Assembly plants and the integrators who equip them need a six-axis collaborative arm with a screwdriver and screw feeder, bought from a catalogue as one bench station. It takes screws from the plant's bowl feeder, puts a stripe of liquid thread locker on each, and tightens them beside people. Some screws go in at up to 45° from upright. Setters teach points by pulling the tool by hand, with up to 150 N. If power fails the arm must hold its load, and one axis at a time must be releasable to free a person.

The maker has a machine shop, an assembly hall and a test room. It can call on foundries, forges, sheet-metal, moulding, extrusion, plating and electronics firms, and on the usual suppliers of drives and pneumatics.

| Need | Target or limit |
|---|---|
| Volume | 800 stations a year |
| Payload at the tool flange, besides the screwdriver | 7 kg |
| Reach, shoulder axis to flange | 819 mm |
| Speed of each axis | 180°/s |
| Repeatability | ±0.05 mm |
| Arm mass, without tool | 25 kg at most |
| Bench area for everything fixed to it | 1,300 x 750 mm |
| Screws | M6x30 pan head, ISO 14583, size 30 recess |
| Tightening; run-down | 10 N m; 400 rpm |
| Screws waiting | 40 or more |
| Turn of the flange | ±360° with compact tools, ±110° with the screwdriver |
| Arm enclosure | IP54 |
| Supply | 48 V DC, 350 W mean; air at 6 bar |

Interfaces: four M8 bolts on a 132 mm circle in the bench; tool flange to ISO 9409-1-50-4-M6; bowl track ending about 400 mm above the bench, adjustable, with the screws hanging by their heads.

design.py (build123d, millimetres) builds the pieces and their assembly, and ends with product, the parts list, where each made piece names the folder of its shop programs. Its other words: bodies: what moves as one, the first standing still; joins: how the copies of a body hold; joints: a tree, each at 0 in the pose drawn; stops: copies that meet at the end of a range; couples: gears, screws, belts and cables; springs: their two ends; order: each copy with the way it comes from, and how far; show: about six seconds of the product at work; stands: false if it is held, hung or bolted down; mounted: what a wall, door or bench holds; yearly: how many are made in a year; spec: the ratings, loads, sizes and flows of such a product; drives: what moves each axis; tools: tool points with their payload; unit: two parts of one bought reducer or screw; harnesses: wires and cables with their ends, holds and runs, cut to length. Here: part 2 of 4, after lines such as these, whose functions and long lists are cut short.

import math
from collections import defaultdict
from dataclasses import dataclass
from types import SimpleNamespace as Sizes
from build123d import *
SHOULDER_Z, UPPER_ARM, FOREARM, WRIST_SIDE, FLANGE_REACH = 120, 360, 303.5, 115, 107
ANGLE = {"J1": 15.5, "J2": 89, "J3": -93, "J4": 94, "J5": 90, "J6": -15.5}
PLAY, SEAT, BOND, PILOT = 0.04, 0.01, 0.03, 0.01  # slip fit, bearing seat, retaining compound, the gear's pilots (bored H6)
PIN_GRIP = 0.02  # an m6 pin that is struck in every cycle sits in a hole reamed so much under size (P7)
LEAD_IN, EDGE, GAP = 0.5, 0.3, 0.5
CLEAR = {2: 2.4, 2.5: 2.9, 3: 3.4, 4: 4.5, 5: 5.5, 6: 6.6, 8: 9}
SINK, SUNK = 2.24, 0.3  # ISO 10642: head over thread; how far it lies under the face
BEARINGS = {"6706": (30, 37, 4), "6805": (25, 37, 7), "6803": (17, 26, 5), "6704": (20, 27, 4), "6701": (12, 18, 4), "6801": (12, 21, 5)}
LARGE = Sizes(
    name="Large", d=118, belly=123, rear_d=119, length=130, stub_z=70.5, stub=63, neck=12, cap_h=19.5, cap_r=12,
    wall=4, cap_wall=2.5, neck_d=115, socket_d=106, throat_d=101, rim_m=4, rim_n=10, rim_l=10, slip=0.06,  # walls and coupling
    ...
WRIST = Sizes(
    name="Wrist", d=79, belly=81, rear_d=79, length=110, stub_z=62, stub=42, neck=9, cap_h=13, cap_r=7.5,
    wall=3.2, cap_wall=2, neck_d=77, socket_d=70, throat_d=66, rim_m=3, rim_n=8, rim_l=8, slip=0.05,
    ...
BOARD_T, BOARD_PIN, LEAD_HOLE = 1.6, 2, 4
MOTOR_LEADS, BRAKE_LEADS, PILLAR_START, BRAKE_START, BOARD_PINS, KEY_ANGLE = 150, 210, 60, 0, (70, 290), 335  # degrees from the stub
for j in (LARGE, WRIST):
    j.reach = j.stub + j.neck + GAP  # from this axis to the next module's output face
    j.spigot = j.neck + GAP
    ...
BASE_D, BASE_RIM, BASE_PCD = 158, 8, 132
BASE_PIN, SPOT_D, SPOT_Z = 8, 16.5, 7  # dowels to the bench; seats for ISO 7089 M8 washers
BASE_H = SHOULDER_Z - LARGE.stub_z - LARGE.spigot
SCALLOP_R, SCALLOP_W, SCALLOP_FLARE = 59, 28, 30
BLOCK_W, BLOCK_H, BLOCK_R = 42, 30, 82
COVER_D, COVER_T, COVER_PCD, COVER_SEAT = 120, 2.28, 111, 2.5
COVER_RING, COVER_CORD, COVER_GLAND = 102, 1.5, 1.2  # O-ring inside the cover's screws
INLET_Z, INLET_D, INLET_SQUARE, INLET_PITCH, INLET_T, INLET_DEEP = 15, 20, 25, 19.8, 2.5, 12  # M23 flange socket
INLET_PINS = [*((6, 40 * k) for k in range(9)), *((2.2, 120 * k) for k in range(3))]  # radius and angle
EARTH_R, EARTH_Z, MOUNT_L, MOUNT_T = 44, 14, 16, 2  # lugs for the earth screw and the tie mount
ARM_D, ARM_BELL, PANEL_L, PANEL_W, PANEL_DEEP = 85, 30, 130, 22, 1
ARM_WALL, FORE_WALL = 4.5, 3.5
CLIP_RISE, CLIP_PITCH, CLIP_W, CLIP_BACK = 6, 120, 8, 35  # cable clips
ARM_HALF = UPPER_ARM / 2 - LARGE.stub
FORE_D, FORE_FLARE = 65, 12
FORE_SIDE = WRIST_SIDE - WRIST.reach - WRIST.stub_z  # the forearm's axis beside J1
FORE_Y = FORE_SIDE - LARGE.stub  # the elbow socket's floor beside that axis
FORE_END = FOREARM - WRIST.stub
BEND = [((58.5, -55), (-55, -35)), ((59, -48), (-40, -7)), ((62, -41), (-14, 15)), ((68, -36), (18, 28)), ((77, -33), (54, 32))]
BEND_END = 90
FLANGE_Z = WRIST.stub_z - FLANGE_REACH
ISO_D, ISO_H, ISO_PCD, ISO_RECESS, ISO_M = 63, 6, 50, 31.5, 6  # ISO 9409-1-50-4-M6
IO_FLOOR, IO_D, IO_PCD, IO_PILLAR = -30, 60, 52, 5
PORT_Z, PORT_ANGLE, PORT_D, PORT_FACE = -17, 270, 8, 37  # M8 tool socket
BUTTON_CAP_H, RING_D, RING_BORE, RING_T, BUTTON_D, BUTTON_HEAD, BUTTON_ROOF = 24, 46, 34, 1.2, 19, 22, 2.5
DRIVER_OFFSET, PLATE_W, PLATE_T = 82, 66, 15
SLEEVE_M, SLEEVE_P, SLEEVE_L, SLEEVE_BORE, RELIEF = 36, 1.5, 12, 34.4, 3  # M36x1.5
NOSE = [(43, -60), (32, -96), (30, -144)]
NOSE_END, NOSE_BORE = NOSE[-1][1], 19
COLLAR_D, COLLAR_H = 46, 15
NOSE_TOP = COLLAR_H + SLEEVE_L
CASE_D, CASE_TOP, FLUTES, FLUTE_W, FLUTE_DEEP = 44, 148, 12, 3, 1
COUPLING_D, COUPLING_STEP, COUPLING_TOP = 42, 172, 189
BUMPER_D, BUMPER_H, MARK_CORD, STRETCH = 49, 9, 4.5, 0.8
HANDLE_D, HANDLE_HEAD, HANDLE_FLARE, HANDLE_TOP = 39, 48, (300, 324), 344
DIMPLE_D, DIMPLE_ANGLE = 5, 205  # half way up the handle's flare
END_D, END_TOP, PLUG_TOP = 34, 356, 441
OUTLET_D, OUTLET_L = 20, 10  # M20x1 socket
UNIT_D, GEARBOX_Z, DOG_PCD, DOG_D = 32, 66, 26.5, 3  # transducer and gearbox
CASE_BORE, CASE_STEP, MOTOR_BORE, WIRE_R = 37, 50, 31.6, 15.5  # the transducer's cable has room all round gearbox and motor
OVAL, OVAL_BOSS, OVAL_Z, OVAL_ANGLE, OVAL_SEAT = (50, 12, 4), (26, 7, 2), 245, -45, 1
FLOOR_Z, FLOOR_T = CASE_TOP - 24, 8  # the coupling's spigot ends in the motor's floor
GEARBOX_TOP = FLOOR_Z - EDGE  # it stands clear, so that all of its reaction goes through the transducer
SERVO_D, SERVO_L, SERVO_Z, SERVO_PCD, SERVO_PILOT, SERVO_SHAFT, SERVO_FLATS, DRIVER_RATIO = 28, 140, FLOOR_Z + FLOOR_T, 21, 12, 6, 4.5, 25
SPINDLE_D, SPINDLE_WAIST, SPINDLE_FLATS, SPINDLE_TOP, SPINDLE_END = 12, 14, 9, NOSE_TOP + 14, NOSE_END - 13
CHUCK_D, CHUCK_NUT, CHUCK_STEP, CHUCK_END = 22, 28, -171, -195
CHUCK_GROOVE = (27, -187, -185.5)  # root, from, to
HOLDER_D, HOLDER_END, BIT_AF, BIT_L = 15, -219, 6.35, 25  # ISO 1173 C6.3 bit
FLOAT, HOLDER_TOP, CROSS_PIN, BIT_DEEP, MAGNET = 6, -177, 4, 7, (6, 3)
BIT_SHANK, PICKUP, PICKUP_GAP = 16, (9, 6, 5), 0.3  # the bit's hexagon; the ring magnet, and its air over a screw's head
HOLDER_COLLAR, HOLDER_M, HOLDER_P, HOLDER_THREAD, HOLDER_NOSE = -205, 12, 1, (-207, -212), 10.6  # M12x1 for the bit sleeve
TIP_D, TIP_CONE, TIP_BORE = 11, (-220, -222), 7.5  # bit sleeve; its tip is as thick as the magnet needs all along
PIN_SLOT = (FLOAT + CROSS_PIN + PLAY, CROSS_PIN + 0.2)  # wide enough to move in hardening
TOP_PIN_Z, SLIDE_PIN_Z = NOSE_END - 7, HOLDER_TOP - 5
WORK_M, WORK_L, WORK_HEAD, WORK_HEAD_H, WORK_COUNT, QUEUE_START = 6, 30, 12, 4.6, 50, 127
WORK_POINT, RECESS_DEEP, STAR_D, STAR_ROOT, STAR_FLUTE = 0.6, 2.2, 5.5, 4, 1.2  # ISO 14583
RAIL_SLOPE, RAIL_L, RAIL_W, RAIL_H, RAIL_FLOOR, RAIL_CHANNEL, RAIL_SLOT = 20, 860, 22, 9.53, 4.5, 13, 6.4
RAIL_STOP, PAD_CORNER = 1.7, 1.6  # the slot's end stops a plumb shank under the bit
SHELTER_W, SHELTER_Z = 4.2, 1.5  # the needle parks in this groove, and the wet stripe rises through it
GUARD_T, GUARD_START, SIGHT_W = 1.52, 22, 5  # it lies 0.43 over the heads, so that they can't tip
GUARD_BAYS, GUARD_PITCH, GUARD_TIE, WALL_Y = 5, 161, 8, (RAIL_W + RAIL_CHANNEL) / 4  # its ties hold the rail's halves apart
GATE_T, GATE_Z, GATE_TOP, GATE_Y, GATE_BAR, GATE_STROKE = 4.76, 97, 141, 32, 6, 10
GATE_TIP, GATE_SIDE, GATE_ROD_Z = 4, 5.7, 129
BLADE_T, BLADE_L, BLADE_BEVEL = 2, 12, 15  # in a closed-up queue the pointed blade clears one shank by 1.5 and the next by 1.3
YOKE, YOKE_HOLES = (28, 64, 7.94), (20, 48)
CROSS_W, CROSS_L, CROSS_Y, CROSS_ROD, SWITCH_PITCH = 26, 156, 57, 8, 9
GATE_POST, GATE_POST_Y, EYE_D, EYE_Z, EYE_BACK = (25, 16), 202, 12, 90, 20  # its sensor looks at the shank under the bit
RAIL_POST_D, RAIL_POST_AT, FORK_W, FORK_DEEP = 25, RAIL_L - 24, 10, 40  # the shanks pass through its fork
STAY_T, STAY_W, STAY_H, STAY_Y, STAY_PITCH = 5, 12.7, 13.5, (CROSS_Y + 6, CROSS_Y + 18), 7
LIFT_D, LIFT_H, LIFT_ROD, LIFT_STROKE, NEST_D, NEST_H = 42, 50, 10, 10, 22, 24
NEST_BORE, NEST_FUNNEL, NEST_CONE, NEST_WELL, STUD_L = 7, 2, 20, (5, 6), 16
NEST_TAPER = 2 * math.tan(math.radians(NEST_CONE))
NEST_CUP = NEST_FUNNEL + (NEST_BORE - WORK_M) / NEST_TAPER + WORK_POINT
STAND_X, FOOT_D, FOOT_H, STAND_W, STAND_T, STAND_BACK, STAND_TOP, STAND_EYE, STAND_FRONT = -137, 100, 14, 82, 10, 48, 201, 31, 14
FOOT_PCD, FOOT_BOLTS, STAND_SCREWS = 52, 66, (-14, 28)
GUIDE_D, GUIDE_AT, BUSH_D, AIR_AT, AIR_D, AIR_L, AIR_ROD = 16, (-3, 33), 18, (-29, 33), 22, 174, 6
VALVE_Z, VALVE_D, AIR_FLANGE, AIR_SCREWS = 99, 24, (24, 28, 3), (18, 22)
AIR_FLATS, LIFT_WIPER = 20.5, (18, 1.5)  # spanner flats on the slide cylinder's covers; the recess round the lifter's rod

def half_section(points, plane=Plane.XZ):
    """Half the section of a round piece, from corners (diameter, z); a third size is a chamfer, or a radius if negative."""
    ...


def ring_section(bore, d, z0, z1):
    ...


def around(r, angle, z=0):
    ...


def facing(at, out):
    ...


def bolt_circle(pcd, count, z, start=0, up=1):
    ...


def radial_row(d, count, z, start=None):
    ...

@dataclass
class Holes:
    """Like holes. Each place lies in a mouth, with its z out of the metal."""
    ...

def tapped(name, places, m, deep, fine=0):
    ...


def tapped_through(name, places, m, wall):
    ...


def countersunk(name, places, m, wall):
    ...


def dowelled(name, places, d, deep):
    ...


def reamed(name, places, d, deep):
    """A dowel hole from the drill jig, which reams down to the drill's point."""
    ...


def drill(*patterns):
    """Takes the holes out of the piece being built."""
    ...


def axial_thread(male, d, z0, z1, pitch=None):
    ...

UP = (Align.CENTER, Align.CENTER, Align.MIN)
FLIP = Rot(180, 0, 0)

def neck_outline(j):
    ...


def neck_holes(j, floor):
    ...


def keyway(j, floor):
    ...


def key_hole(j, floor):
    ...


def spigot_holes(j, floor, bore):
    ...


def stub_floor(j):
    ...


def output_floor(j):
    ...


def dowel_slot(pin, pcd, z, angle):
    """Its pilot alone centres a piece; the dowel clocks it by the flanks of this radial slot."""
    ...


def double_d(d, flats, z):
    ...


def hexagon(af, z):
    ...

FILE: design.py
def make_dowel(d, length):
    with BuildPart() as piece:
        revolve(half_section([(0, 0), (d, 0, 0.1 * d), (d, length, 0.1 * d), (0, length)]), Axis.Z)
    return piece.part


def make_pillar(j, height, stud):
    with BuildPart() as piece:
        extrude(hexagon(j.pillar_af, 0), height)
        revolve(half_section([(0, -stud), (j.m, -stud, EDGE), (j.m, 0), (0, 0)]), Axis.Z)
        with Locations((0, 0, height)):
            Hole(j.m / 2, min(8, height - 1))
    return piece.part


def make_light_ring():
    with BuildPart() as piece:
        revolve(ring_section(RING_BORE + 0.4, RING_D - 0.4, -RING_T, 0), Axis.Z)
    return piece.part


def make_button():
    with BuildPart() as piece:
        revolve(half_section([(0, -9), (BUTTON_D, -9), (BUTTON_D, 0), (BUTTON_HEAD, 0), (BUTTON_HEAD, 1.5, 1), (15, 1.5), (15, 0.7), (14, 0.7), (14, 1.5), (0, 1.5)]), Axis.Z)
    return piece.part


def make_nut(d, af, height):
    with BuildPart() as piece:
        extrude(hexagon(af, 0), height)
        Hole(d / 2)
    return piece.part


def make_base_socket():
    with BuildPart() as piece:
        with BuildSketch():
            RectangleRounded(INLET_SQUARE, INLET_SQUARE, 2.5)
            with GridLocations(INLET_PITCH, INLET_PITCH, 2, 2):
                Circle(CLEAR[2.5] / 2, mode=Mode.SUBTRACT)
        extrude(amount=INLET_T)
        revolve(half_section([(0, -INLET_DEEP), (INLET_D - 0.2, -INLET_DEEP, LEAD_IN), (INLET_D - 0.2, 8), (23, 8), (23, 18, LEAD_IN), (18, 18), (18, 7), (0, 7)]), Axis.Z)
        with Locations(*(around(r, angle, 7) for r, angle in INLET_PINS)):
            Cylinder(0.5, 7, align=UP)
    return piece.part


def make_tie_mount():
    """An eye for its screw, and a bar that the tie goes round."""
    with BuildPart() as piece:
        with BuildSketch():
            with Locations((MOUNT_L / 2, 0)):
                SlotCenterToCenter(MOUNT_L, 8)
            with Locations((MOUNT_L, 0)):
                RectangleRounded(10, 12, 2)
            with Locations((MOUNT_L - 3.5, 0)):
                Rectangle(2, 5, mode=Mode.SUBTRACT)
            Circle(CLEAR[3] / 2, mode=Mode.SUBTRACT)
        extrude(amount=MOUNT_T)
    return piece.part


def cable_clip(bore, tube):
    """Its foam pad lies on the tube's wall, at y = 0."""
    with BuildPart() as piece:
        with BuildSketch():
            Rectangle(14, 2.5, align=(Align.CENTER, Align.MIN))
            Rectangle(4, CLIP_RISE, align=(Align.CENTER, Align.MIN))
            with Locations((0, CLIP_RISE)):
                Circle(bore / 2 + 1.2)
                Circle(bore / 2, mode=Mode.SUBTRACT)
                Rectangle(1.5, bore, align=(Align.CENTER, Align.MIN), mode=Mode.SUBTRACT)
            with Locations((0, tube / 2)):
                Circle(tube / 2, mode=Mode.INTERSECT)
        extrude(amount=CLIP_W / 2, both=True)
    return piece.part


def make_arm_clip():
    return cable_clip(5, ARM_D - 2 * ARM_WALL)


def make_forearm_clip():
    return cable_clip(5, FORE_D - 2 * FORE_WALL)


def make_tool_socket():
    with BuildPart() as piece:
        revolve(half_section([(0, -6), (PORT_D, -6, EDGE), (PORT_D, 0), (10, 0), (10, 2.5, EDGE), (6.5, 2.5), (6.5, -2), (0, -2)]), Axis.Z)
    return piece.part


# ================================================================ Base, links and tool flange
INLET = Plane((0, BLOCK_R, INLET_Z), (1, 0, 0), (0, 1, 0)).location


def base_holes():
    return [
        neck_holes(LARGE, Pos(0, 0, BASE_H)),
        tapped("socket threads", [INLET * p for p in GridLocations(INLET_PITCH, INLET_PITCH, 2, 2)], 2.5, 6.5),
        Holes("socket bore", [INLET], INLET_D, BLOCK_R - LARGE.throat_d / 2 + 2),
        tapped("earth thread", [Pos(EARTH_R, 0, EARTH_Z)], 4, 6.5),
        tapped("mount thread", [Pos(-EARTH_R, 0, EARTH_Z)], 3, 7),
        Holes("bench bolts", bolt_circle(BASE_PCD, 4, BASE_H, 45), CLEAR[8], BASE_H + GAP, counter=(SPOT_D, BASE_H - SPOT_Z)),
        dowelled("bench dowels", bolt_circle(BASE_PCD, 2, 0, up=-1), BASE_PIN, 10),
        tapped("cover threads", bolt_circle(COVER_PCD, 4, COVER_SEAT, 20, up=-1), 3, 7),
    ]


def scallops():
    """Room for the heads of the four bench bolts."""
    flare = SCALLOP_W / 2 + 30 * math.tan(math.radians(SCALLOP_FLARE))
    with BuildSketch(Plane.XY.offset(BASE_RIM)) as scallop:
        Polygon((SCALLOP_R, -SCALLOP_W / 2), (SCALLOP_R + 30, -flare), (SCALLOP_R + 30, flare), (SCALLOP_R, SCALLOP_W / 2), align=None)
        fillet(scallop.vertices().group_by(Axis.X)[0], 5)
    one = extrude(scallop.sketch, 2 * BASE_H, taper=-1.5, mode=Mode.PRIVATE)
    return [Rot(0, 0, angle) * one for angle in (45, 135, 225, 315)]


def base_body(z0=0, stock=0):
    """The base's cast outside, from z0 up to the neck."""
    with BuildPart() as body:
        revolve(half_section([(0, z0), (BASE_D - z0 / 12, z0), (BASE_D - BASE_RIM / 12, BASE_RIM + GAP), (LARGE.d + 2, BASE_H), (0, BASE_H)]), Axis.Z)
        add(scallops(), mode=Mode.SUBTRACT)
        with BuildSketch(Plane.XZ) as block:  # the rear block carries the socket
            with Locations((0, z0)):
                Trapezoid(BLOCK_W + 1 - z0 / 14, BLOCK_H - z0, 88, align=(Align.CENTER, Align.MIN))
            fillet(block.vertices().group_by(Axis.Y)[-1], 1.5)
        extrude(amount=BLOCK_R + 5, both=True)
        split(bisect_by=Plane((0, -BLOCK_R, 0), z_dir=(0, 1, -0.035)))
        split(bisect_by=Plane((0, BLOCK_R + stock, BLOCK_H), z_dir=(0, -1, -0.035 * bool(stock))))
    return body.part


def base_room(z0, z1):
    """The room under J1, with two lugs standing into it"""
    with BuildPart() as room:
        revolve(half_section([(0, z0), (LARGE.throat_d + (z0 - BASE_H) / 12, z0), (LARGE.throat_d + (z1 - BASE_H) / 12, z1), (0, z1)], Plane.YZ), Axis.Z)
        with BuildSketch(Plane.XY.offset(EARTH_Z)):
            with PolarLocations(EARTH_R + 6, 2):
                SlotOverall(24, 12)
        extrude(amount=z0 - EARTH_Z, taper=-3, mode=Mode.SUBTRACT)
    return room.part


def make_base():
    with BuildPart() as piece:
        add(base_body())
        revolve(Pos(0, 0, BASE_H) * half_section(neck_outline(LARGE)), Axis.Z)
        add(base_room(0, BASE_H), mode=Mode.SUBTRACT)
        revolve(ring_section(0, COVER_D + 1, 0, COVER_SEAT), Axis.Z, mode=Mode.SUBTRACT)
        revolve(ring_section(COVER_RING - 1, COVER_RING + 2 * COVER_CORD, COVER_SEAT, COVER_SEAT + COVER_GLAND), Axis.Z, mode=Mode.SUBTRACT)
        extrude(keyway(LARGE, Pos(0, 0, BASE_H)), LARGE.neck, mode=Mode.SUBTRACT)
        drill(*base_holes())
    return piece.part


def make_cover_o_ring():
    with BuildPart() as piece:
        Torus((COVER_RING + COVER_CORD) / 2, COVER_CORD / 2)
    return piece.part


def base_cover_holes():
    return [Holes("cover screws", bolt_circle(COVER_PCD, 4, 0, 20, up=-1), CLEAR[3], COVER_T + GAP, sink=SINK * 3)]


def make_base_cover():
    with BuildPart() as piece:
        Cylinder(COVER_D / 2, COVER_T, align=UP)
        drill(*base_cover_holes())
    return piece.part


def both_ends(points):
    return [*((p[0], -p[1], *p[2:]) for p in reversed(points)), *points]


def upper_arm_outline():
    """From the tube out to one bell's shoulder."""
    shoulder = ARM_HALF - LARGE.spigot
    return [(ARM_D, shoulder - ARM_BELL + 2, -8), (LARGE.d, shoulder - 10, -18), (LARGE.d, shoulder)]


def upper_arm_room():
    shoulder = ARM_HALF - LARGE.spigot
    return [(ARM_D - 2 * ARM_WALL, shoulder - ARM_BELL + 4, -10), (LARGE.d - 16, shoulder - 10, -8), (LARGE.pocket_d, shoulder - 3, -4)]


def upper_arm_holes():
    floors = [end * Pos(0, 0, -ARM_HALF) * Rot(0, 0, turn) for end, turn in ((Pos(), 90), (FLIP, -90))]
    return [holes for floor in floors for holes in (spigot_holes(LARGE, floor, LARGE.pocket_d), key_hole(LARGE, floor))]


def name_panel():
    with BuildPart() as panel:
        with BuildSketch(Plane.XZ):
            SlotOverall(PANEL_L, PANEL_W, rotation=90)
        extrude(amount=ARM_D)
        Cylinder(ARM_D / 2 - PANEL_DEEP, 2 * PANEL_L, mode=Mode.SUBTRACT)
    return panel.part


def make_upper_arm():
    spigot_d = LARGE.spigot_d
    with BuildPart() as piece:
        outside = both_ends([*upper_arm_outline(), (spigot_d, ARM_HALF - LARGE.spigot), (spigot_d, ARM_HALF, LEAD_IN)])
        inside = both_ends([*upper_arm_room(), (LARGE.pocket_d, ARM_HALF)])
        revolve(half_section([*outside, *reversed(inside)]), Axis.Z)
        add(name_panel(), mode=Mode.SUBTRACT)
        drill(*upper_arm_holes())
    return piece.part


ELBOW_FLOOR = Plane((0, FORE_Y, 0), (1, 0, 0), (0, -1, 0)).location
WRIST_FLOOR = Plane((FORE_END, 0, 0), (0, -1, 0), (-1, 0, 0)).location
ALONG_X = Plane((0, 0, 0), (0, -1, 0), (0, 0, 1))  # for half sections about x


def bend_sections(wall=0):
    rows = [((LARGE.d / 2, FORE_Y), (-LARGE.d / 2, FORE_Y)), *BEND, ((BEND_END, -FORE_D / 2), (BEND_END, FORE_D / 2))]
    walls = [(LARGE.d - LARGE.throat_d) / 2, wall + 2, wall + 0.5, *[wall] * 4] if wall else [0] * len(rows)
    sections = []
    for (inside, outside), thick in zip(rows, walls):
        across = Vector(inside) - Vector(outside)
        with BuildSketch(Plane(Vector(outside) + across / 2, across, Vector(0, 0, 1).cross(across))) as section:
            Circle(across.length / 2 - thick)
        sections.append(section.sketch)
    return sections


def forearm_outline():
    shoulder = FORE_END - WRIST.spigot
    return [(0, BEND_END), (FORE_D, BEND_END), (FORE_D, shoulder - FORE_FLARE, -6), (WRIST.d, shoulder - 4, -4), (WRIST.d, shoulder)]


def forearm_holes():
    return [neck_holes(LARGE, ELBOW_FLOOR), spigot_holes(WRIST, WRIST_FLOOR, FORE_D - 2 * FORE_WALL), key_hole(WRIST, WRIST_FLOOR)]


def make_forearm():
    spigot_d = WRIST.spigot_d
    with BuildPart() as piece:
        loft(bend_sections())
        revolve(half_section([*forearm_outline(), (spigot_d, FORE_END - WRIST.spigot), (spigot_d, FORE_END, LEAD_IN), (0, FORE_END)], ALONG_X), Axis.X)
        revolve(ELBOW_FLOOR * half_section(neck_outline(LARGE)), Axis.Y)
        loft(bend_sections(FORE_WALL), mode=Mode.SUBTRACT)
        bore = FORE_D - 2 * FORE_WALL
        revolve(half_section([(0, BEND_END), (bore, BEND_END), (bore, FORE_END), (0, FORE_END)], ALONG_X), Axis.X, mode=Mode.SUBTRACT)
        extrude(keyway(LARGE, ELBOW_FLOOR), LARGE.neck, mode=Mode.SUBTRACT)
        drill(*forearm_holes())
    return piece.part


def tool_flange_holes():
    return [
        neck_holes(WRIST, output_floor(WRIST)),
        Holes("tool socket", radial_row(WRIST.d, 1, PORT_Z, PORT_ANGLE), PORT_D, 9, thread=8.5, fine=0.5, counter=(11, WRIST.d / 2 - PORT_FACE)),
        tapped("pillar threads", bolt_circle(IO_PCD, 3, IO_FLOOR, PILLAR_START), 2.5, 6),
        tapped("tool threads", bolt_circle(ISO_PCD, 4, FLANGE_Z, 45, up=-1), ISO_M, 9.6),
        dowelled("tool dowel", bolt_circle(ISO_PCD, 1, FLANGE_Z, up=-1), ISO_M, 7),
    ]


def make_tool_flange():
    j = WRIST
    neck = [(p[0], p[1] - j.spigot, *p[2:]) for p in neck_outline(j)]
    with BuildPart() as piece:
        revolve(half_section([
            (0, FLANGE_Z + ISO_H), (ISO_RECESS, FLANGE_Z + ISO_H), (ISO_RECESS, FLANGE_Z, LEAD_IN), (ISO_D - 0.02, FLANGE_Z, LEAD_IN), (ISO_D - 0.02, FLANGE_Z + ISO_H),
            (j.d, FLANGE_Z + ISO_H, 1.5), (j.d, -j.spigot), *neck, (j.throat_d, -j.spigot), (j.throat_d, IO_FLOOR, -1), (0, IO_FLOOR)]), Axis.Z)
        extrude(keyway(j, output_floor(j)), j.neck, mode=Mode.SUBTRACT)
        drill(*tool_flange_holes())
    return piece.part


def make_tool_board():
    with BuildPart() as piece:
        with BuildSketch():
            Circle(IO_D / 2)
            with PolarLocations(IO_PCD / 2, 3, PILLAR_START):
                Circle(WRIST.m / 2 + 0.1, mode=Mode.SUBTRACT)
        extrude(amount=BOARD_T)
    return piece.part


# ================================================================ Where the links stand
def frame(origin, x, z):
    return Plane(origin, x, z).location


SHOULDER = Rot(0, 0, ANGLE["J1"] - 90) * Pos(0, 0, SHOULDER_Z)
UPPER = SHOULDER * Rot(0, 90 - ANGLE["J2"], 0)
FORE = UPPER * Pos(0, -FORE_SIDE, UPPER_ARM) * Rot(0, -90 - ANGLE["J3"], 0)
HAND = FORE * Pos(FOREARM, FORE_SIDE - WRIST_SIDE, 0) * Rot(0, 90 - ANGLE["J4"], 0)
MODULES = {  # size, place, the body of its housing, the body of its output
    "J1": (LARGE, SHOULDER * frame((0, 0, -LARGE.stub_z), (0, -1, 0), (0, 0, 1)), "shoulder", "base"),
    "J2": (LARGE, UPPER * frame((0, -LARGE.reach, 0), (0, 0, 1), (0, -1, 0)), "upper arm", "shoulder"),
    "J3": (LARGE, UPPER * frame((0, -LARGE.reach, UPPER_ARM), (0, 0, -1), (0, -1, 0)), "upper arm", "forearm"),
    "J4": (WRIST, FORE * frame((FOREARM, -WRIST.stub_z, 0), (-1, 0, 0), (0, 1, 0)), "forearm", "wrist 1"),
    "J5": (WRIST, HAND * frame((WRIST.stub_z, 0, 0), (0, 1, 0), (-1, 0, 0)), "wrist 1", "wrist 2"),
    "J6": (WRIST, HAND * Rot(ANGLE["J5"] - 90, 0, 0) * frame((WRIST.stub_z + WRIST.reach, 0, -WRIST.stub_z), (-1, 0, 0), (0, 0, 1)), "wrist 2", "flange"),
}
AT = {axis: module[1] for axis, module in MODULES.items()}
UPPER_TUBE = UPPER * Pos(0, -LARGE.reach - LARGE.stub_z, UPPER_ARM / 2)
FLANGE = AT["J6"] * Rot(0, 0, 180 + ANGLE["J6"])
FLOORS = {  # the socket that each module's output stands in
    "J1": Pos(0, 0, BASE_H), "J2": AT["J1"] * stub_floor(LARGE), "J3": FORE * ELBOW_FLOOR,
    "J4": AT["J5"] * stub_floor(WRIST), "J5": AT["J6"] * stub_floor(WRIST), "J6": FLANGE * output_floor(WRIST),
}
DRIVER = FLANGE * Pos(DRIVER_OFFSET, 0, FLANGE_Z) * Rot(0, 0, 90)
FEEDER = Pos(DRIVER.position.X, DRIVER.position.Y, 0)
STAND = FEEDER * Pos(STAND_X, 0, 0)
BIT_Z = HOLDER_END + BIT_DEEP
PICKUP_Z = BIT_Z - BIT_L + RECESS_DEEP + PICKUP_GAP
PICK_Z = DRIVER.position.Z + BIT_Z - BIT_L + RECESS_DEEP - WORK_HEAD_H
RISE = math.tan(math.radians(RAIL_SLOPE))
PAD_X = math.sqrt(WORK_HEAD**2 - RAIL_SLOT**2) / 2  # the floor runs out level under the whole head, so that the screw hangs plumb
RAIL_Z = PICK_Z - GAP - RISE * PAD_X  # the nest lifts the head off the rail, and takes the bit's push
NEST_Z = PICK_Z - WORK_L + NEST_CUP - NEST_H
PAD_START = PAD_X * math.hypot(1, RISE)
RAIL = Pos(0, 0, RAIL_Z) * Rot(0, -RAIL_SLOPE, 0)
FIRST_HEAD = (RAIL * Pos(QUEUE_START, 0, 0)).position
GATE_X = FIRST_HEAD.X + RISE * (FIRST_HEAD.Z - GATE_TOP) - WORK_M / 2 * math.hypot(1, RISE) - BLADE_T / 2  # the first shank leans on the stop blade
QUEUE_X = GATE_X + GATE_SIDE
POST = Pos(GATE_X, GATE_POST_Y, 0) * Rot(0, 0, math.degrees(math.atan2(GATE_POST_Y, GATE_X)))  # edge on to the bit
CROSS = frame((GATE_X, CROSS_Y, GATE_ROD_Z), (-1, 0, 0), (0, -1, 0))
STAY = frame((GATE_X, 0, GATE_ROD_Z + CROSS_W / 2), (0, 1, 0), (1, 0, 0))
STAY_ALONG = GATE_X * math.hypot(1, RISE) - RISE * RAIL_FLOOR / 2
STAY_SCREWS = [facing((STAY_ALONG + side * STAY_PITCH / 2, RAIL_W / 2, -RAIL_FLOOR / 2), (0, 1, 0)) for side in (1, -1)]
POST_TOP = (RAIL * Pos(RAIL_POST_AT, 0, -RAIL_FLOOR)).position


# ================================================================ Screwdriver
LOCK_ANGLE, LOCK_L, SPANNER_ANGLE = 195, 16, 45
NOSE_PILOT = SLEEVE_M + 0.5 - PLAY
PLATE_PILOT, PLATE_PIN_ANGLE = Pos(0, DRIVER_OFFSET, 0), 270  # the ISO 9409-1 flange's axis and its dowel


def tool_plate_holes():
    return [
        tapped_through("lock screw", radial_row(PLATE_W, 1, -PLATE_T / 2, LOCK_ANGLE), 6, (PLATE_W - SLEEVE_M) / 2),
        Holes("flange screws", [PLATE_PILOT * p for p in bolt_circle(ISO_PCD, 4, -PLATE_T, 45, up=-1)], CLEAR[ISO_M], PLATE_T + GAP, counter=(11, 7)),
    ]


def tool_plate_slot():
    return PLATE_PILOT * dowel_slot(ISO_M, ISO_PCD, GAP, PLATE_PIN_ANGLE)


def make_tool_plate():
    with BuildPart() as piece:
        with BuildSketch():
            with Locations((0, DRIVER_OFFSET / 2)):
                SlotCenterToCenter(DRIVER_OFFSET, PLATE_W, rotation=90)
            Circle(SLEEVE_M / 2 + 0.25, mode=Mode.SUBTRACT)
        extrude(amount=-PLATE_T)
        with Locations(PLATE_PILOT):  # pilot for the ISO 9409-1 recess
            Cylinder((ISO_RECESS - PLAY) / 2, 3, align=UP)
        extrude(tool_plate_slot(), -PLATE_T - 2 * GAP, mode=Mode.SUBTRACT)
        drill(*tool_plate_holes())
    return piece.part


def male_end(z, way):
    """A sleeve's threaded spigot, from its shoulder at z outward."""
    root = SLEEVE_M - 2
    return [(root, z), (root, z + way * RELIEF), (SLEEVE_M, z + way * RELIEF), (SLEEVE_M, z + way * SLEEVE_L, 1)]


def female_end(z, way):
    """A sleeve's threaded mouth, from its end at z inward."""
    return [(SLEEVE_M, z), (SLEEVE_M, z + way * (SLEEVE_L + 2)), (SLEEVE_BORE, z + way * (SLEEVE_L + 2))]


def sleeve_thread(male, z, way):
    return axial_thread(male, SLEEVE_M, z + way * RELIEF * male, z + way * (SLEEVE_L + 2 * (not male)), SLEEVE_P)


def nose_holes():
    return [Holes("transducer dogs", bolt_circle(DOG_PCD, 2, NOSE_TOP, 90), DOG_D, 5),
            Holes("lock screw seat", radial_row(NOSE_PILOT, 1, -PLATE_T / 2, LOCK_ANGLE), 6.1, 0.8)]


def make_nose():
    seat, width = BEARINGS["6801"][1] - SEAT, BEARINGS["6801"][2]
    with BuildPart() as piece:
        revolve(half_section([
            (seat, NOSE_TOP, EDGE), (SLEEVE_M, NOSE_TOP, 1), (SLEEVE_M, -RELIEF), (NOSE_PILOT, -RELIEF - 1), (NOSE_PILOT, -PLATE_T), (NOSE[0][0], -PLATE_T, EDGE), *NOSE[:2], (*NOSE[2], 1),
            (seat, NOSE_END, EDGE), (seat, NOSE_END + width), (NOSE_BORE, NOSE_END + width), (NOSE_BORE, NOSE_TOP - width), (seat, NOSE_TOP - width)]), Axis.Z)
        drill(*nose_holes())
    return piece.part


def collar_holes():
    return [Holes("spanner hole", radial_row(COLLAR_D, 1, COLLAR_H / 2, SPANNER_ANGLE), 4, 2.5)]


def make_collar():
    with BuildPart() as piece:
        revolve(half_section([(SLEEVE_M, 0), (COLLAR_D, 0, LEAD_IN), (COLLAR_D, COLLAR_H, LEAD_IN), (SLEEVE_M, COLLAR_H)]), Axis.Z)
        drill(*collar_holes())
    return piece.part


def fluted_section():
    with BuildSketch(Plane.XY.offset(COLLAR_H)) as section:
        Circle(CASE_D / 2)
        with PolarLocations(CASE_D / 2 + FLUTE_W - FLUTE_DEEP, FLUTES, 180 / FLUTES):
            Circle(FLUTE_W, mode=Mode.SUBTRACT)
    return section.sketch


def case_screws(d):
    """The coupling is pushed in at whatever angle the tightened case stands"""
    return radial_row(d, 3, FLOOR_Z + FLOOR_T / 2, 30)


def gear_case_holes():
    return [countersunk("coupling screws", case_screws(CASE_D), 3, (CASE_D - CASE_BORE) / 2)]


def make_gear_case():
    with BuildPart() as piece:
        extrude(fluted_section(), CASE_TOP - COLLAR_H)
        revolve(half_section([(0, COLLAR_H), *female_end(COLLAR_H, 1), (SLEEVE_BORE, CASE_STEP), (CASE_BORE, CASE_STEP + 2), (CASE_BORE, CASE_TOP - LEAD_IN),
                              (CASE_BORE + 2 * LEAD_IN, CASE_TOP), (0, CASE_TOP)]), Axis.Z, mode=Mode.SUBTRACT)
        drill(*gear_case_holes())
    return piece.part


def coupling_holes():
    return [
        Holes("spanner holes", radial_row(CASE_D, 8, COUPLING_STEP - 7, 37), 4, 2),
        countersunk("motor screws", bolt_circle(SERVO_PCD, 3, FLOOR_Z, 60, up=-1), 3, FLOOR_T),
        Holes("transducer leads", bolt_circle(2 * WIRE_R, 1, FLOOR_Z, up=-1), LEAD_HOLE, FLOOR_T + GAP, sink=LEAD_HOLE + 2 * EDGE),
        tapped("case threads", case_screws(CASE_BORE - PLAY), 3, 7.6),
    ]


def make_coupling():
    top = COUPLING_TOP + SLEEVE_L
    with BuildPart() as piece:
        revolve(half_section([
            (SERVO_PILOT, FLOOR_Z), (CASE_BORE - PLAY, FLOOR_Z, LEAD_IN), (CASE_BORE - PLAY, CASE_TOP), (CASE_D, CASE_TOP, LEAD_IN),
            (CASE_D, COUPLING_STEP), (COUPLING_D, COUPLING_STEP + 2),
            (COUPLING_D, COUPLING_TOP, LEAD_IN), *male_end(COUPLING_TOP, 1), (MOTOR_BORE, top), (MOTOR_BORE, SERVO_Z), (SERVO_PILOT, SERVO_Z)]), Axis.Z)
        drill(*coupling_holes())
    return piece.part


OVAL_PLACE = Rot(0, 0, OVAL_ANGLE) * frame((HANDLE_D / 2 - OVAL_SEAT, 0, OVAL_Z), (0, 0, 1), (1, 0, 0))


def handle_holes():
    return [Holes("spanner holes", radial_row(HANDLE_HEAD, 6, HANDLE_TOP - 10, 5), 8, 2),
            Holes("dimple", radial_row((HANDLE_D + HANDLE_HEAD) / 2 + 1, 1, sum(HANDLE_FLARE) / 2, DIMPLE_ANGLE), DIMPLE_D, 1.5)]


def make_handle():
    with BuildPart() as piece:
        revolve(half_section([
            (HANDLE_D, COUPLING_TOP, EDGE), (HANDLE_D, HANDLE_FLARE[0]), (HANDLE_HEAD, HANDLE_FLARE[1]), (HANDLE_HEAD, HANDLE_TOP, 2),
            *female_end(HANDLE_TOP, -1), *reversed(female_end(COUPLING_TOP, 1))]), Axis.Z)
        with BuildSketch(Plane(OVAL_PLACE)):
            SlotOverall(OVAL[0] + 0.2, OVAL[1] + 0.2)
        extrude(amount=2 * OVAL_SEAT, mode=Mode.SUBTRACT)
        drill(*handle_holes())
    return piece.part


def make_handle_cover():
    with BuildPart() as piece:
        for (length, width, height), z in ((OVAL, 0), (OVAL_BOSS, OVAL[2])):
            with BuildSketch(Plane.XY.offset(z)):
                SlotOverall(length, width)
            extrude(amount=height)
        chamfer(piece.edges().group_by(Axis.Z)[-1], LEAD_IN)
    return piece.part


def make_bumper_ring():
    with BuildPart() as piece:
        revolve(half_section([(HANDLE_D - STRETCH, 0), (BUMPER_D, 0), (BUMPER_D - 0.4, BUMPER_H, -1.5), (HANDLE_D - STRETCH, BUMPER_H)]), Axis.Z)
    return piece.part


def make_marker_ring():
    with BuildPart() as piece:
        Torus((HANDLE_D - STRETCH + MARK_CORD) / 2, MARK_CORD / 2, align=UP)
    return piece.part


def end_fitting_holes():
    return [Holes("spanner hole", radial_row(CASE_D - 1, 1, HANDLE_TOP + 3, SPANNER_ANGLE), 3, 3)]


def make_end_fitting():
    with BuildPart() as piece:
        revolve(half_section([(SERVO_D, HANDLE_TOP - SLEEVE_L), *reversed(male_end(HANDLE_TOP, -1)), (CASE_D - 1, HANDLE_TOP), (CASE_D - 1, HANDLE_TOP + 5), (END_D, END_TOP),
                              (OUTLET_D, END_TOP), (OUTLET_D, END_TOP - OUTLET_L), (SERVO_D, END_TOP - OUTLET_L)]), Axis.Z)
        drill(*end_fitting_holes())
    return piece.part

def make_cable_fitting():
    height = PLUG_TOP - END_TOP
    ribs = [p for z in range(58, height - 5, 7) for p in ((17, z), (15, z + 0.5), (15, z + 1.5), (17, z + 2))]
    with BuildPart() as piece:
        revolve(half_section([(0, -OUTLET_L), (OUTLET_D, -OUTLET_L, LEAD_IN), (OUTLET_D, 0), (END_D - 1, 0), (END_D - 1, 22), (END_D + 1, 23), (END_D + 1, 34), (24, 38),
                              (22, 54), (17, 55), *ribs, (17, height, 2), (0, height)]), Axis.Z)
        with BuildSketch(Plane.XZ.rotated((0, 0, -30))):  # the cable clamp's ears
            Polygon((-17, 34), (17, 34), (16, 46), (13, 54), (-13, 54), (-16, 46), align=None)
        extrude(amount=4, both=True)
        with BuildSketch(Plane.XZ.rotated((0, 0, -30))):  # and their screws
            with Locations((0, 48)), GridLocations(25, 0, 2, 1):
                Circle(2.2)
        extrude(amount=6, both=True)
        with Locations((0, 0, 23)), PolarLocations(END_D / 2 + 1, 6):
            Cylinder(1.5, 11, align=UP, mode=Mode.SUBTRACT)
    return piece.part


def make_torque_transducer():
    with BuildPart() as piece:
        revolve(half_section([(NOSE_BORE, NOSE_TOP), (UNIT_D, NOSE_TOP, LEAD_IN), (UNIT_D, NOSE_TOP + 10), (22, NOSE_TOP + 10), (22, GEARBOX_Z - 10), (UNIT_D, GEARBOX_Z - 10),
                              (UNIT_D, GEARBOX_Z), (NOSE_BORE, GEARBOX_Z)]), Axis.Z)
        with Locations(*bolt_circle(DOG_PCD, 2, NOSE_TOP, 90), *bolt_circle(DOG_PCD, 2, GEARBOX_Z, 90)):
            Cylinder((DOG_D - PLAY) / 2, 8)
    return piece.part


def make_gearbox_case():
    with BuildPart() as piece:
        revolve(half_section([(17.06, GEARBOX_Z), (UNIT_D, GEARBOX_Z, LEAD_IN), (UNIT_D, GEARBOX_TOP, 3), (10.06, GEARBOX_TOP), (10.06, GEARBOX_TOP - 8), (22, GEARBOX_TOP - 8),
                              (22, GEARBOX_Z + 8), (17.06, GEARBOX_Z + 8)]), Axis.Z)
        drill(Holes("dogs", bolt_circle(DOG_PCD, 2, GEARBOX_Z, 90, up=-1), DOG_D, 5))
    return piece.part


def make_gearbox_carrier():
    with BuildPart() as piece:
        revolve(half_section([(0, NOSE_TOP + 3), (17, NOSE_TOP + 3), (17, GEARBOX_Z + 8.05), (21, GEARBOX_Z + 8.05), (21, GEARBOX_TOP - 21), (0, GEARBOX_TOP - 21)]), Axis.Z)
        extrude(double_d(SPINDLE_D, SPINDLE_FLATS + 0.06, NOSE_TOP), SPINDLE_TOP + 1 - NOSE_TOP, mode=Mode.SUBTRACT)
    return piece.part


def make_gearbox_sun():
    with BuildPart() as piece:
        revolve(half_section([(0, GEARBOX_TOP - 20.5), (13, GEARBOX_TOP - 20.5), (13, GEARBOX_TOP - 8.05), (10, GEARBOX_TOP - 8.05), (10, GEARBOX_TOP - 1), (0, GEARBOX_TOP - 1)]), Axis.Z)
        extrude(double_d(SERVO_SHAFT + PLAY, SERVO_FLATS + PLAY, GEARBOX_TOP), -13, mode=Mode.SUBTRACT)
    return piece.part


def servo_holes():
    return [tapped("motor threads", bolt_circle(SERVO_PCD, 3, SERVO_Z, 60, up=-1), 3, 6.5)]


def make_servo_stator():
    top, bore = SERVO_Z + SERVO_L, SERVO_SHAFT + 0.06
    with BuildPart() as piece:
        revolve(half_section([(bore, SERVO_Z - 2), (SERVO_PILOT - 0.02, SERVO_Z - 2), (SERVO_PILOT - 0.02, SERVO_Z), (SERVO_D, SERVO_Z, LEAD_IN), (SERVO_D, top), (0, top), (0, top - 20),
                              (bore, top - 20), (bore, top - 30), (15, top - 30), (15, SERVO_Z + 12), (bore, SERVO_Z + 12)]), Axis.Z)
        drill(*servo_holes())
    return piece.part


def make_servo_rotor():
    with BuildPart() as piece:
        extrude(double_d(SERVO_SHAFT, SERVO_FLATS, GEARBOX_TOP), -12)
        revolve(ring_section(0, SERVO_SHAFT, GEARBOX_TOP, SERVO_Z + SERVO_L - 21), Axis.Z)
        revolve(ring_section(0, 14, SERVO_Z + 12.05, SERVO_Z + SERVO_L - 30.05), Axis.Z)
    return piece.part


def cross_hole(name, d, z, grip=0):
    return dowelled(name, radial_row(d, 1, z, 0), CROSS_PIN - grip, d + GAP)


def spindle_holes():
    return [cross_hole("chuck pin", SPINDLE_D, TOP_PIN_Z)]


def make_spindle():
    width, seat, end = BEARINGS["6801"][2], SPINDLE_D + SEAT, SPINDLE_D - PLAY
    with BuildPart() as piece:
        revolve(half_section([
            (0, SPINDLE_END), (end, SPINDLE_END, LEAD_IN), (end, NOSE_END - GAP), (seat, NOSE_END), (seat, NOSE_END + width), (SPINDLE_WAIST, NOSE_END + width),
            (SPINDLE_WAIST, NOSE_TOP - width), (seat, NOSE_TOP - width), (seat, NOSE_TOP), (end, NOSE_TOP + GAP), (end, SPINDLE_TOP, LEAD_IN), (0, SPINDLE_TOP)]), Axis.Z)
        with Locations((0, SPINDLE_FLATS / 2 + 2, NOSE_TOP + 2), (0, -SPINDLE_FLATS / 2 - 2, NOSE_TOP + 2)):
            Box(SPINDLE_D, 4, SPINDLE_TOP - NOSE_TOP, align=UP, mode=Mode.SUBTRACT)
        drill(*spindle_holes())
    return piece.part


def chuck_holes():
    return [cross_hole("spindle pin", CHUCK_D, TOP_PIN_Z, PIN_GRIP), cross_hole("holder pin", CHUCK_NUT, SLIDE_PIN_Z, PIN_GRIP)]


def make_chuck():
    with BuildPart() as piece:
        revolve(half_section([(SPINDLE_D, CHUCK_END, EDGE), (CHUCK_NUT, CHUCK_END, 3), (CHUCK_NUT, CHUCK_STEP, 1.5), (CHUCK_D, CHUCK_STEP), (CHUCK_D, NOSE_END - 1, EDGE),
                              (SPINDLE_WAIST + 0.5, NOSE_END - 1), (SPINDLE_WAIST + 0.5, NOSE_END), (SPINDLE_D, NOSE_END, EDGE)]), Axis.Z)
        revolve(ring_section(CHUCK_GROOVE[0], CHUCK_NUT, *CHUCK_GROOVE[1:]), Axis.Z, mode=Mode.SUBTRACT)
        drill(*chuck_holes())
    return piece.part


def make_bit_holder():
    stem, step, (relief, start) = SPINDLE_D - 0.06, CHUCK_END - FLOAT - 1, HOLDER_THREAD
    with BuildPart() as piece:
        revolve(half_section([
            (0, HOLDER_END), (HOLDER_NOSE, HOLDER_END, EDGE), (HOLDER_NOSE, start - 1), (HOLDER_M, start), (HOLDER_M, relief), (HOLDER_NOSE, relief), (HOLDER_NOSE, HOLDER_COLLAR),
            (HOLDER_D, HOLDER_COLLAR, EDGE), (HOLDER_D, step, LEAD_IN), (stem, step), (stem, HOLDER_TOP, LEAD_IN), (0, HOLDER_TOP)]), Axis.Z)
        with BuildSketch(Plane.YZ):  # the chuck's pin drives it and ends its travel
            with Locations((0, SLIDE_PIN_Z - FLOAT / 2)):
                SlotOverall(*PIN_SLOT, rotation=90)
        extrude(amount=HOLDER_D, both=True, mode=Mode.SUBTRACT)
        revolve(ring_section(0, MAGNET[0] + 0.1, HOLDER_END, HOLDER_END + BIT_DEEP + MAGNET[1]), Axis.Z, mode=Mode.SUBTRACT)
        extrude(hexagon(BIT_AF + 0.07, HOLDER_END), BIT_DEEP, mode=Mode.SUBTRACT)
    return piece.part


BIT_LEDGE, TIP_THREAD = BIT_Z - BIT_SHANK - 0.2, HOLDER_THREAD[1] - 3 * HOLDER_P


def bit_sleeve_holes():
    return [Holes("spanner hole", radial_row(TIP_D, 1, TIP_CONE[1] - 3, 0), 2.5, (TIP_D - TIP_BORE) / 2 + GAP)]


def make_bit_sleeve():
    """Screwed on to the holder's collar. Only the bit's round neck passes its ledge, so the hexagon is locked in; the magnet lies behind its rim."""
    d, bore, height = PICKUP
    end, floor, core, room = PICKUP_Z - 0.2, PICKUP_Z + height, HOLDER_M - HOLDER_P, HOLDER_END - GAP
    with BuildPart() as piece:
        revolve(half_section([
            (d + 0.1, end), (TIP_D, end, EDGE), (TIP_D, TIP_CONE[1]), (HOLDER_D, TIP_CONE[0]), (HOLDER_D, HOLDER_COLLAR, EDGE), (HOLDER_M, HOLDER_COLLAR), (HOLDER_M, TIP_THREAD),
            (core, TIP_THREAD), (core, room), (TIP_BORE, room), (TIP_BORE, BIT_LEDGE), (bore - 0.2, BIT_LEDGE), (bore - 0.2, floor), (d + 0.1, floor)], Plane.YZ), Axis.Z)
        drill(*bit_sleeve_holes())
    return piece.part


def star_tip(z, play):
    """An ISO 10664 size 30 recess, or the tip that fits it, with its end at z."""
    with BuildPart() as tip:
        with BuildSketch(Plane.XY.offset(z)):
            Circle(STAR_D / 2 + play)
            with PolarLocations(STAR_ROOT / 2 + STAR_FLUTE, 6):
                Circle(STAR_FLUTE - play, mode=Mode.SUBTRACT)
        extrude(amount=5)
    return tip.part


def make_bit():
    with BuildPart() as piece:
        extrude(hexagon(BIT_AF, 0), -BIT_SHANK)
        revolve(ring_section(0, STAR_D + 0.1, 5 - BIT_L, -BIT_SHANK), Axis.Z)
        add(star_tip(-BIT_L, 0))
    return piece.part


def make_bit_magnet():
    with BuildPart() as piece:
        Cylinder(MAGNET[0] / 2, MAGNET[1], align=UP)
    return piece.part


def make_pickup_magnet():
    d, bore, height = PICKUP
    with BuildPart() as piece:
        revolve(ring_section(bore, d, 0, height), Axis.Z)
    return piece.part


def make_bit_spring():
    with BuildPart() as piece:
        revolve(ring_section(8.5, 10.5, 0, SPINDLE_END - HOLDER_TOP), Axis.Z)
    return piece.part


# ================================================================ Feeder, lifter and dispenser
def make_work_screw():
    with BuildPart() as piece:
        revolve(half_section([(0, -WORK_L), (WORK_M, -WORK_L, WORK_POINT), (WORK_M, 0), (WORK_HEAD, 0), (WORK_HEAD, WORK_HEAD_H, -2.5), (0, WORK_HEAD_H)]), Axis.Z)
        add(star_tip(WORK_HEAD_H - RECESS_DEEP, 0.03), mode=Mode.SUBTRACT)
    return piece.part


def rail_slot(width, z, start=-RAIL_STOP, end=RAIL_L + RAIL_W / 2):
    with BuildSketch(Plane.XY.offset(z)) as slot:
        with Locations(((start + end) / 2, 0)):
            SlotCenterToCenter(end - start, width)
    return slot.sketch


def rail_plan(z):
    with BuildSketch(Plane.XY.offset(z)) as plan:
        with Locations((-RAIL_STOP, 0)):
            Circle(RAIL_W / 2)
            Rectangle(RAIL_L + RAIL_STOP, RAIL_W, align=(Align.MIN, Align.CENTER))
    return plan.sketch


def wall_screws(bays, z):
    """Pairs of them, counted down the rail from its post."""
    return [Pos(RAIL_POST_AT - k * GUARD_PITCH, side * WALL_Y, z) for k in bays for side in (1, -1)]


WALL_TOP, GUARD_ROWS = RAIL_H - RAIL_FLOOR, range(1, GUARD_BAYS + 1)


def rail_holes():
    return [tapped_through("stay threads", STAY_SCREWS, 2.5, (RAIL_W - RAIL_SLOT) / 2),
            tapped("guard threads", wall_screws(GUARD_ROWS, WALL_TOP), 2, 5.2),
            Holes("post screws", wall_screws([0], WALL_TOP), CLEAR[2.5], RAIL_H + GAP)]


def make_rail():
    """z = 0 is the floor that the heads slide on. The upper end is open for the track of the plant's bowl feeder"""
    with BuildPart() as piece:
        extrude(rail_plan(-RAIL_FLOOR), RAIL_H)
        extrude(rail_slot(RAIL_CHANNEL, 0, PAD_START + RAIL_CHANNEL / 2), RAIL_H, mode=Mode.SUBTRACT)
        with BuildSketch() as run_out:
            with Locations((PAD_START, 0)):
                RectangleRounded(2 * RAIL_CHANNEL, RAIL_CHANNEL, PAD_CORNER, align=(Align.MIN, Align.CENTER))
        extrude(amount=RAIL_H, mode=Mode.SUBTRACT)
        extrude(run_out.sketch, RAIL_W, dir=Vector(-1, 0, RISE).normalized(), mode=Mode.SUBTRACT)
        extrude(rail_slot(RAIL_SLOT, 0), RAIL_H, both=True, mode=Mode.SUBTRACT)
        extrude(rail_slot(SHELTER_W, SHELTER_Z, -RAIL_W, 0), -RAIL_H, mode=Mode.SUBTRACT)
        drill(*rail_holes())
    return piece.part


def rail_guard_blank():
    with BuildSketch() as blank:
        with Locations((GUARD_START, 0)):
            RectangleRounded(RAIL_L - GUARD_START, RAIL_W, 2, align=(Align.MIN, Align.CENTER))
        with Locations((RAIL_POST_AT - GUARD_BAYS * GUARD_PITCH / 2, 0)), GridLocations(GUARD_PITCH, 0, GUARD_BAYS, 1):
            SlotOverall(GUARD_PITCH - GUARD_TIE, SIGHT_W, mode=Mode.SUBTRACT)
    return blank.sketch


def rail_guard_holes():
    return [Holes("guard screws", wall_screws(GUARD_ROWS, GUARD_T), CLEAR[2], GUARD_T + GAP), Holes("post screws", wall_screws([0], GUARD_T), CLEAR[2.5], GUARD_T + GAP)]


def make_rail_guard():
    with BuildPart() as piece:
        extrude(rail_guard_blank(), GUARD_T)
        drill(*rail_guard_holes())
    return piece.part


def bench_holes():
    return [tapped("bench thread", [FLIP], 8, 16), reamed("bench dowels", bolt_circle(17, 2, 0, up=-1), 4, 8)]


RAIL_SEAT = Pos(0, 0, POST_TOP.Z) * Rot(0, -RAIL_SLOPE, 0)
GATE_SEAT = GATE_ROD_Z - CROSS_W / 2


def rail_post_holes():
    return [tapped("rail threads", [RAIL_SEAT * Pos(0, side * WALL_Y) for side in (1, -1)], 2.5, 6), *bench_holes()]


def make_rail_post():
    with BuildPart() as piece:
        Cylinder(RAIL_POST_D / 2, POST_TOP.Z + RAIL_POST_D, align=UP)
        split(bisect_by=Plane(RAIL_SEAT), keep=Keep.BOTTOM)
        with BuildSketch(Plane.YZ):
            with Locations((0, POST_TOP.Z)):
                SlotOverall(2 * FORK_DEEP, FORK_W, rotation=90)
        extrude(amount=RAIL_POST_D, both=True, mode=Mode.SUBTRACT)
        drill(*rail_post_holes())
    return piece.part


def post_screws(z):
    return bolt_circle(12, 2, z)


EYE = facing((GATE_POST[0] / 2, 0, EYE_Z), (1, 0, 0))


def gate_post_holes():
    return [tapped("cylinder threads", post_screws(GATE_SEAT), 5, 12), tapped("sensor thread", [EYE], EYE_D, GATE_POST[0] + 2.5, fine=1), *bench_holes()]


def make_gate_post():
    with BuildPart() as piece:
        Box(*GATE_POST, GATE_SEAT, align=UP)
        drill(*gate_post_holes())
    return piece.part


def make_screw_sensor():
    with BuildPart() as piece:
        revolve(half_section([(0, -GATE_POST[0]), (EYE_D, -GATE_POST[0], LEAD_IN), (EYE_D, EYE_BACK, 1), (0, EYE_BACK)]), Axis.Z)
        extrude(hexagon(17, 0), 4)
    return piece.part


def rail_stay_holes():
    return [countersunk("cylinder screws", [facing((y, STAY_T, 0), (0, 1, 0)) for y in STAY_Y], 3, STAY_T),
            Holes("rail screws", [STAY.inverse() * RAIL * p * FLIP for p in STAY_SCREWS], CLEAR[2.5], STAY_T + GAP)]


def make_rail_stay():
    """Ties the rail's low end to the gate cylinder. Lies flat: x runs across the rail, y up."""
    side, end = RAIL_W / 2, STAY_Y[1] + 6
    with BuildPart() as piece:
        with BuildSketch() as blank:
            Polygon((side, 0), (end, 0), (end, STAY_T), (side + STAY_T, STAY_T), (side + STAY_T, STAY_H), (side, STAY_H), align=None)
            fillet(blank.vertices(), 0.25)
        extrude(amount=STAY_W / 2, both=True)
        drill(*rail_stay_holes())
    return piece.part


GATE_SCREWS = (-10, 14)


def gate_finger_holes():
    return [tapped_through("yoke threads", [facing((y, 0, GATE_T / 2), (0, -1, 0)) for y in GATE_SCREWS], 2.5, GATE_BAR),
            Holes("rod screw", [facing((GATE_Y, GATE_ROD_Z - GATE_Z, GATE_T / 2), (1, 0, 0))], CLEAR[2.5], GATE_BAR + GAP)]


def gate_finger_blank():
    top, tip, leg = GATE_TOP - GATE_Z, 1, GATE_Y - GATE_BAR
    with BuildSketch() as blank:
        Polygon((-leg, 0), (GATE_Y, 0), (GATE_Y, top), (tip, top), (tip, top - GATE_TIP), (leg, top - GATE_TIP), (leg, GATE_BAR), (-leg, GATE_BAR), align=None)
        fillet(blank.vertices(), 1.5)
    return blank.sketch


def make_gate_finger():
    """Lies flat: x runs across the rail, y up. One finger stops the first screw, the other parts it from the second."""
    top = GATE_TOP - GATE_Z
    with BuildPart() as piece:
        extrude(gate_finger_blank(), GATE_T)
        with Locations((0, top, 0), (0, top, GATE_T)):
            Box(2 * BLADE_L, 3 * GATE_TIP, GATE_T - BLADE_T, mode=Mode.SUBTRACT)
        with BuildSketch(Plane((0, top, GATE_T / 2), (1, 0, 0), (0, -1, 0))):
            bevel = BLADE_T / 2 / math.tan(math.radians(BLADE_BEVEL))
            Polygon((0, 0), (bevel, BLADE_T / 2), (-1, BLADE_T / 2), (-1, -BLADE_T / 2), (bevel, -BLADE_T / 2), align=None)
        extrude(amount=GATE_TIP + 1, mode=Mode.SUBTRACT)
        drill(*gate_finger_holes())
    return piece.part


def gate_yoke_holes():
    return [Holes("finger screws", [Pos(-side * GATE_SIDE, side * y, 0) for side in (1, -1) for y in GATE_SCREWS], CLEAR[2.5], YOKE[2] + GAP),
            Holes("corner holes", list(GridLocations(*YOKE_HOLES, 2, 2)), CLEAR[3], YOKE[2] + GAP)]


def make_gate_yoke():
    with BuildPart() as piece:
        with BuildSketch():
            RectangleRounded(YOKE[0], YOKE[1], 5)
        extrude(amount=-YOKE[2])
        drill(*gate_yoke_holes())
    return piece.part


def cylinder_room(rod, bore, stroke, front, head=12):
    """An air cylinder's room: the rod leaves at z = front, and the piston is 6 thick."""
    near, far = front - head, front - head - 6 - stroke
    return half_section([(0, front), (rod + 0.06, front), (rod + 0.06, near), (bore + 0.06, near), (bore + 0.06, far), (0, far)])


def piston_section(rod, bore, z, end):
    return half_section([(0, z - 6), (bore, z - 6), (bore, z), (rod, z), (rod, end), (0, end)])


REAR = 60  # M5 air ports, behind or under the cylinders
GATE_PORTS = [facing((3, CROSS_W / 2, CROSS_Y - GATE_POST_Y + y), (0, 1, 0)) for y in (27, 19)]
LIFT_PORTS = [radial_row(LIFT_D, 1, z, REAR)[0] for z in (LIFT_H - 9, LIFT_H - 28)]
LIFT_SWITCH, SLIDE_SWITCH = (0, LIFT_D / 2 - 1.5, LIFT_H - 31), (AIR_D / 2 + 3, -2, 42 - AIR_L)
SLIDE_PORTS = [radial_row(AIR_D, 1, z, -REAR)[0] for z in (-15, 12 - AIR_L)]


def gate_cylinder_holes():
    return [tapped("stay threads", [facing((0, -CROSS_W / 2, CROSS_Y - y), (0, -1, 0)) for y in STAY_Y], 3, 6.2),
            Holes("post screws", [CROSS.inverse() * POST * p for p in post_screws(GATE_SEAT + CROSS_W)], CLEAR[5], CROSS_W, counter=(9, 6))]


def make_gate_cylinder():
    with BuildPart() as piece:
        with BuildSketch():
            RectangleRounded(CROSS_W, CROSS_W, 2)
            with GridLocations(SWITCH_PITCH, CROSS_W, 2, 2):  # switch grooves
                Rectangle(3, 4, mode=Mode.SUBTRACT)
        extrude(amount=-CROSS_L)
        with BuildSketch(Plane.XY.offset(-CROSS_L / 2)):  # seam between guide and cylinder
            Rectangle(CROSS_W, CROSS_W)
            RectangleRounded(CROSS_W - 1, CROSS_W - 1, 2, mode=Mode.SUBTRACT)
        extrude(amount=1, mode=Mode.SUBTRACT)
        with Locations((SWITCH_PITCH / 2, 1 - CROSS_W / 2, -CROSS_L / 2 - 11)):  # two-point switch
            Box(3, 3, 22)
        revolve(ring_section(0, 6, -CROSS_L - 12, -CROSS_L), Axis.Z)  # stroke screw and its nut
        extrude(hexagon(10, -CROSS_L), -4)
        revolve(cylinder_room(CROSS_ROD, 16, GATE_STROKE, 0, CROSS_L / 2), Axis.Z, mode=Mode.SUBTRACT)
        with GridLocations(19, 19, 2, 2):
            Hole(1.7, 8)
        with Locations(*GATE_PORTS):
            Hole(2.5, 4)
        drill(*gate_cylinder_holes())
    return piece.part


GATE_ROD_END = CROSS_Y - GATE_Y + GATE_STROKE / 2


def make_gate_piston():
    with BuildPart() as piece:
        revolve(piston_section(CROSS_ROD, 16, -CROSS_L / 2, GATE_ROD_END), Axis.Z)
        with Locations((0, 0, GATE_ROD_END)):
            Hole(1.25, 8)
    return piece.part


def make_lift_cylinder():
    with BuildPart() as piece:
        revolve(half_section([(0, 0), (LIFT_D, 0), (LIFT_D, LIFT_H, 1.5), (0, LIFT_H)]), Axis.Z)
        with PolarLocations(LIFT_D / 2, 3, 90):  # switch grooves
            Box(6, 5, LIFT_H, align=UP, mode=Mode.SUBTRACT)
        with Locations(LIFT_SWITCH):  # two-point switch
            Box(5, 3, 22, align=UP)
        revolve(cylinder_room(LIFT_ROD, 20, LIFT_STROKE, LIFT_H), Axis.Z, mode=Mode.SUBTRACT)
        with Locations((0, 0, LIFT_H)):
            Hole(LIFT_WIPER[0] / 2, LIFT_WIPER[1])
        with Locations(*LIFT_PORTS):
            Hole(2.5, 4)
        drill(Holes("bench bolts", bolt_circle(30, 2, LIFT_H, 150), CLEAR[4], LIFT_H, counter=(8, 5)))
    return piece.part


def make_lift_piston():
    with BuildPart() as piece:
        revolve(piston_section(LIFT_ROD, 20, LIFT_H - 12, NEST_Z), Axis.Z)
        with Locations((0, 0, NEST_Z)):
            Hole(2.5, 10)
    return piece.part


def nest_holes():
    return [tapped("stud thread", [FLIP], 5, 9), Holes("spanner hole", radial_row(NEST_D, 1, NEST_H / 2, REAR), 3, 4)]


def nest_section():
    (well, deep), mouth = NEST_WELL, NEST_H - NEST_FUNNEL
    return half_section([(0, 0), (NEST_D, 0, LEAD_IN), (NEST_D, NEST_H, LEAD_IN), (NEST_BORE + 2 * NEST_FUNNEL, NEST_H), (NEST_BORE, mouth),
                         (well, mouth - (NEST_BORE - well) / NEST_TAPER), (well, NEST_H - deep), (0, NEST_H - deep)])


def make_nest():
    """Its funnel centres the screw's tip, and its cone holds it with over three times the bit's drag until the bit drops in."""
    with BuildPart() as piece:
        revolve(nest_section(), Axis.Z)
        drill(*nest_holes())
    return piece.part


SOLE_TOP, ROOF_Z = FOOT_H + STAND_T, STAND_TOP - STAND_T


def stand_foot_holes():
    return [Holes("sole screws", bolt_circle(FOOT_PCD, 4, 0, 45, up=-1), CLEAR[4], FOOT_H + GAP, counter=(8, 7)),
            tapped("bench threads", bolt_circle(FOOT_BOLTS, 4, 0, up=-1), 6, 8),
            dowelled("bench dowels", bolt_circle(FOOT_BOLTS, 2, 0, 22.5, up=-1), 4, 8)]


def make_stand_foot():
    with BuildPart() as piece:
        revolve(half_section([(0, 0), (FOOT_D, 0, LEAD_IN), (FOOT_D, 5), (STAND_W + 4, 9), (STAND_W, 9), (STAND_W, FOOT_H, LEAD_IN), (0, FOOT_H)]), Axis.Z)
        drill(*stand_foot_holes())
    return piece.part


def back_screws(y, z):
    return [facing((x, y, z), (0, 1, 0)) for x in STAND_SCREWS]


def stand_sole_holes():
    return [tapped("back threads", back_screws(STAND_BACK, FOOT_H + STAND_T / 2), 4, 10), tapped("foot threads", bolt_circle(FOOT_PCD, 4, FOOT_H, 45, up=-1), 4, 6.1)]


def make_stand_sole():
    with BuildPart() as piece:
        with BuildSketch(Plane.XY.offset(FOOT_H)):
            Circle(STAND_W / 2)
            Rectangle(STAND_W, STAND_BACK, align=(Align.CENTER, Align.MIN))
            Circle(STAND_EYE / 2, mode=Mode.SUBTRACT)
        extrude(amount=STAND_T)
        with Locations((*GUIDE_AT, SOLE_TOP)):
            Hole(GUIDE_D / 2, STAND_T / 2)
        drill(*stand_sole_holes())
    return piece.part


def flange_screws(z):
    return [Pos(*AIR_AT, z) * p for p in GridLocations(*AIR_SCREWS, 2, 2)]


def stand_roof_holes():
    return [tapped("back threads", back_screws(STAND_BACK, ROOF_Z + STAND_T / 2), 4, 10),
            Holes("cylinder nose", [facing((*AIR_AT, ROOF_Z), (0, 0, -1))], 16, STAND_T + GAP),
            tapped("flange threads", flange_screws(STAND_TOP), 2.5, 6)]
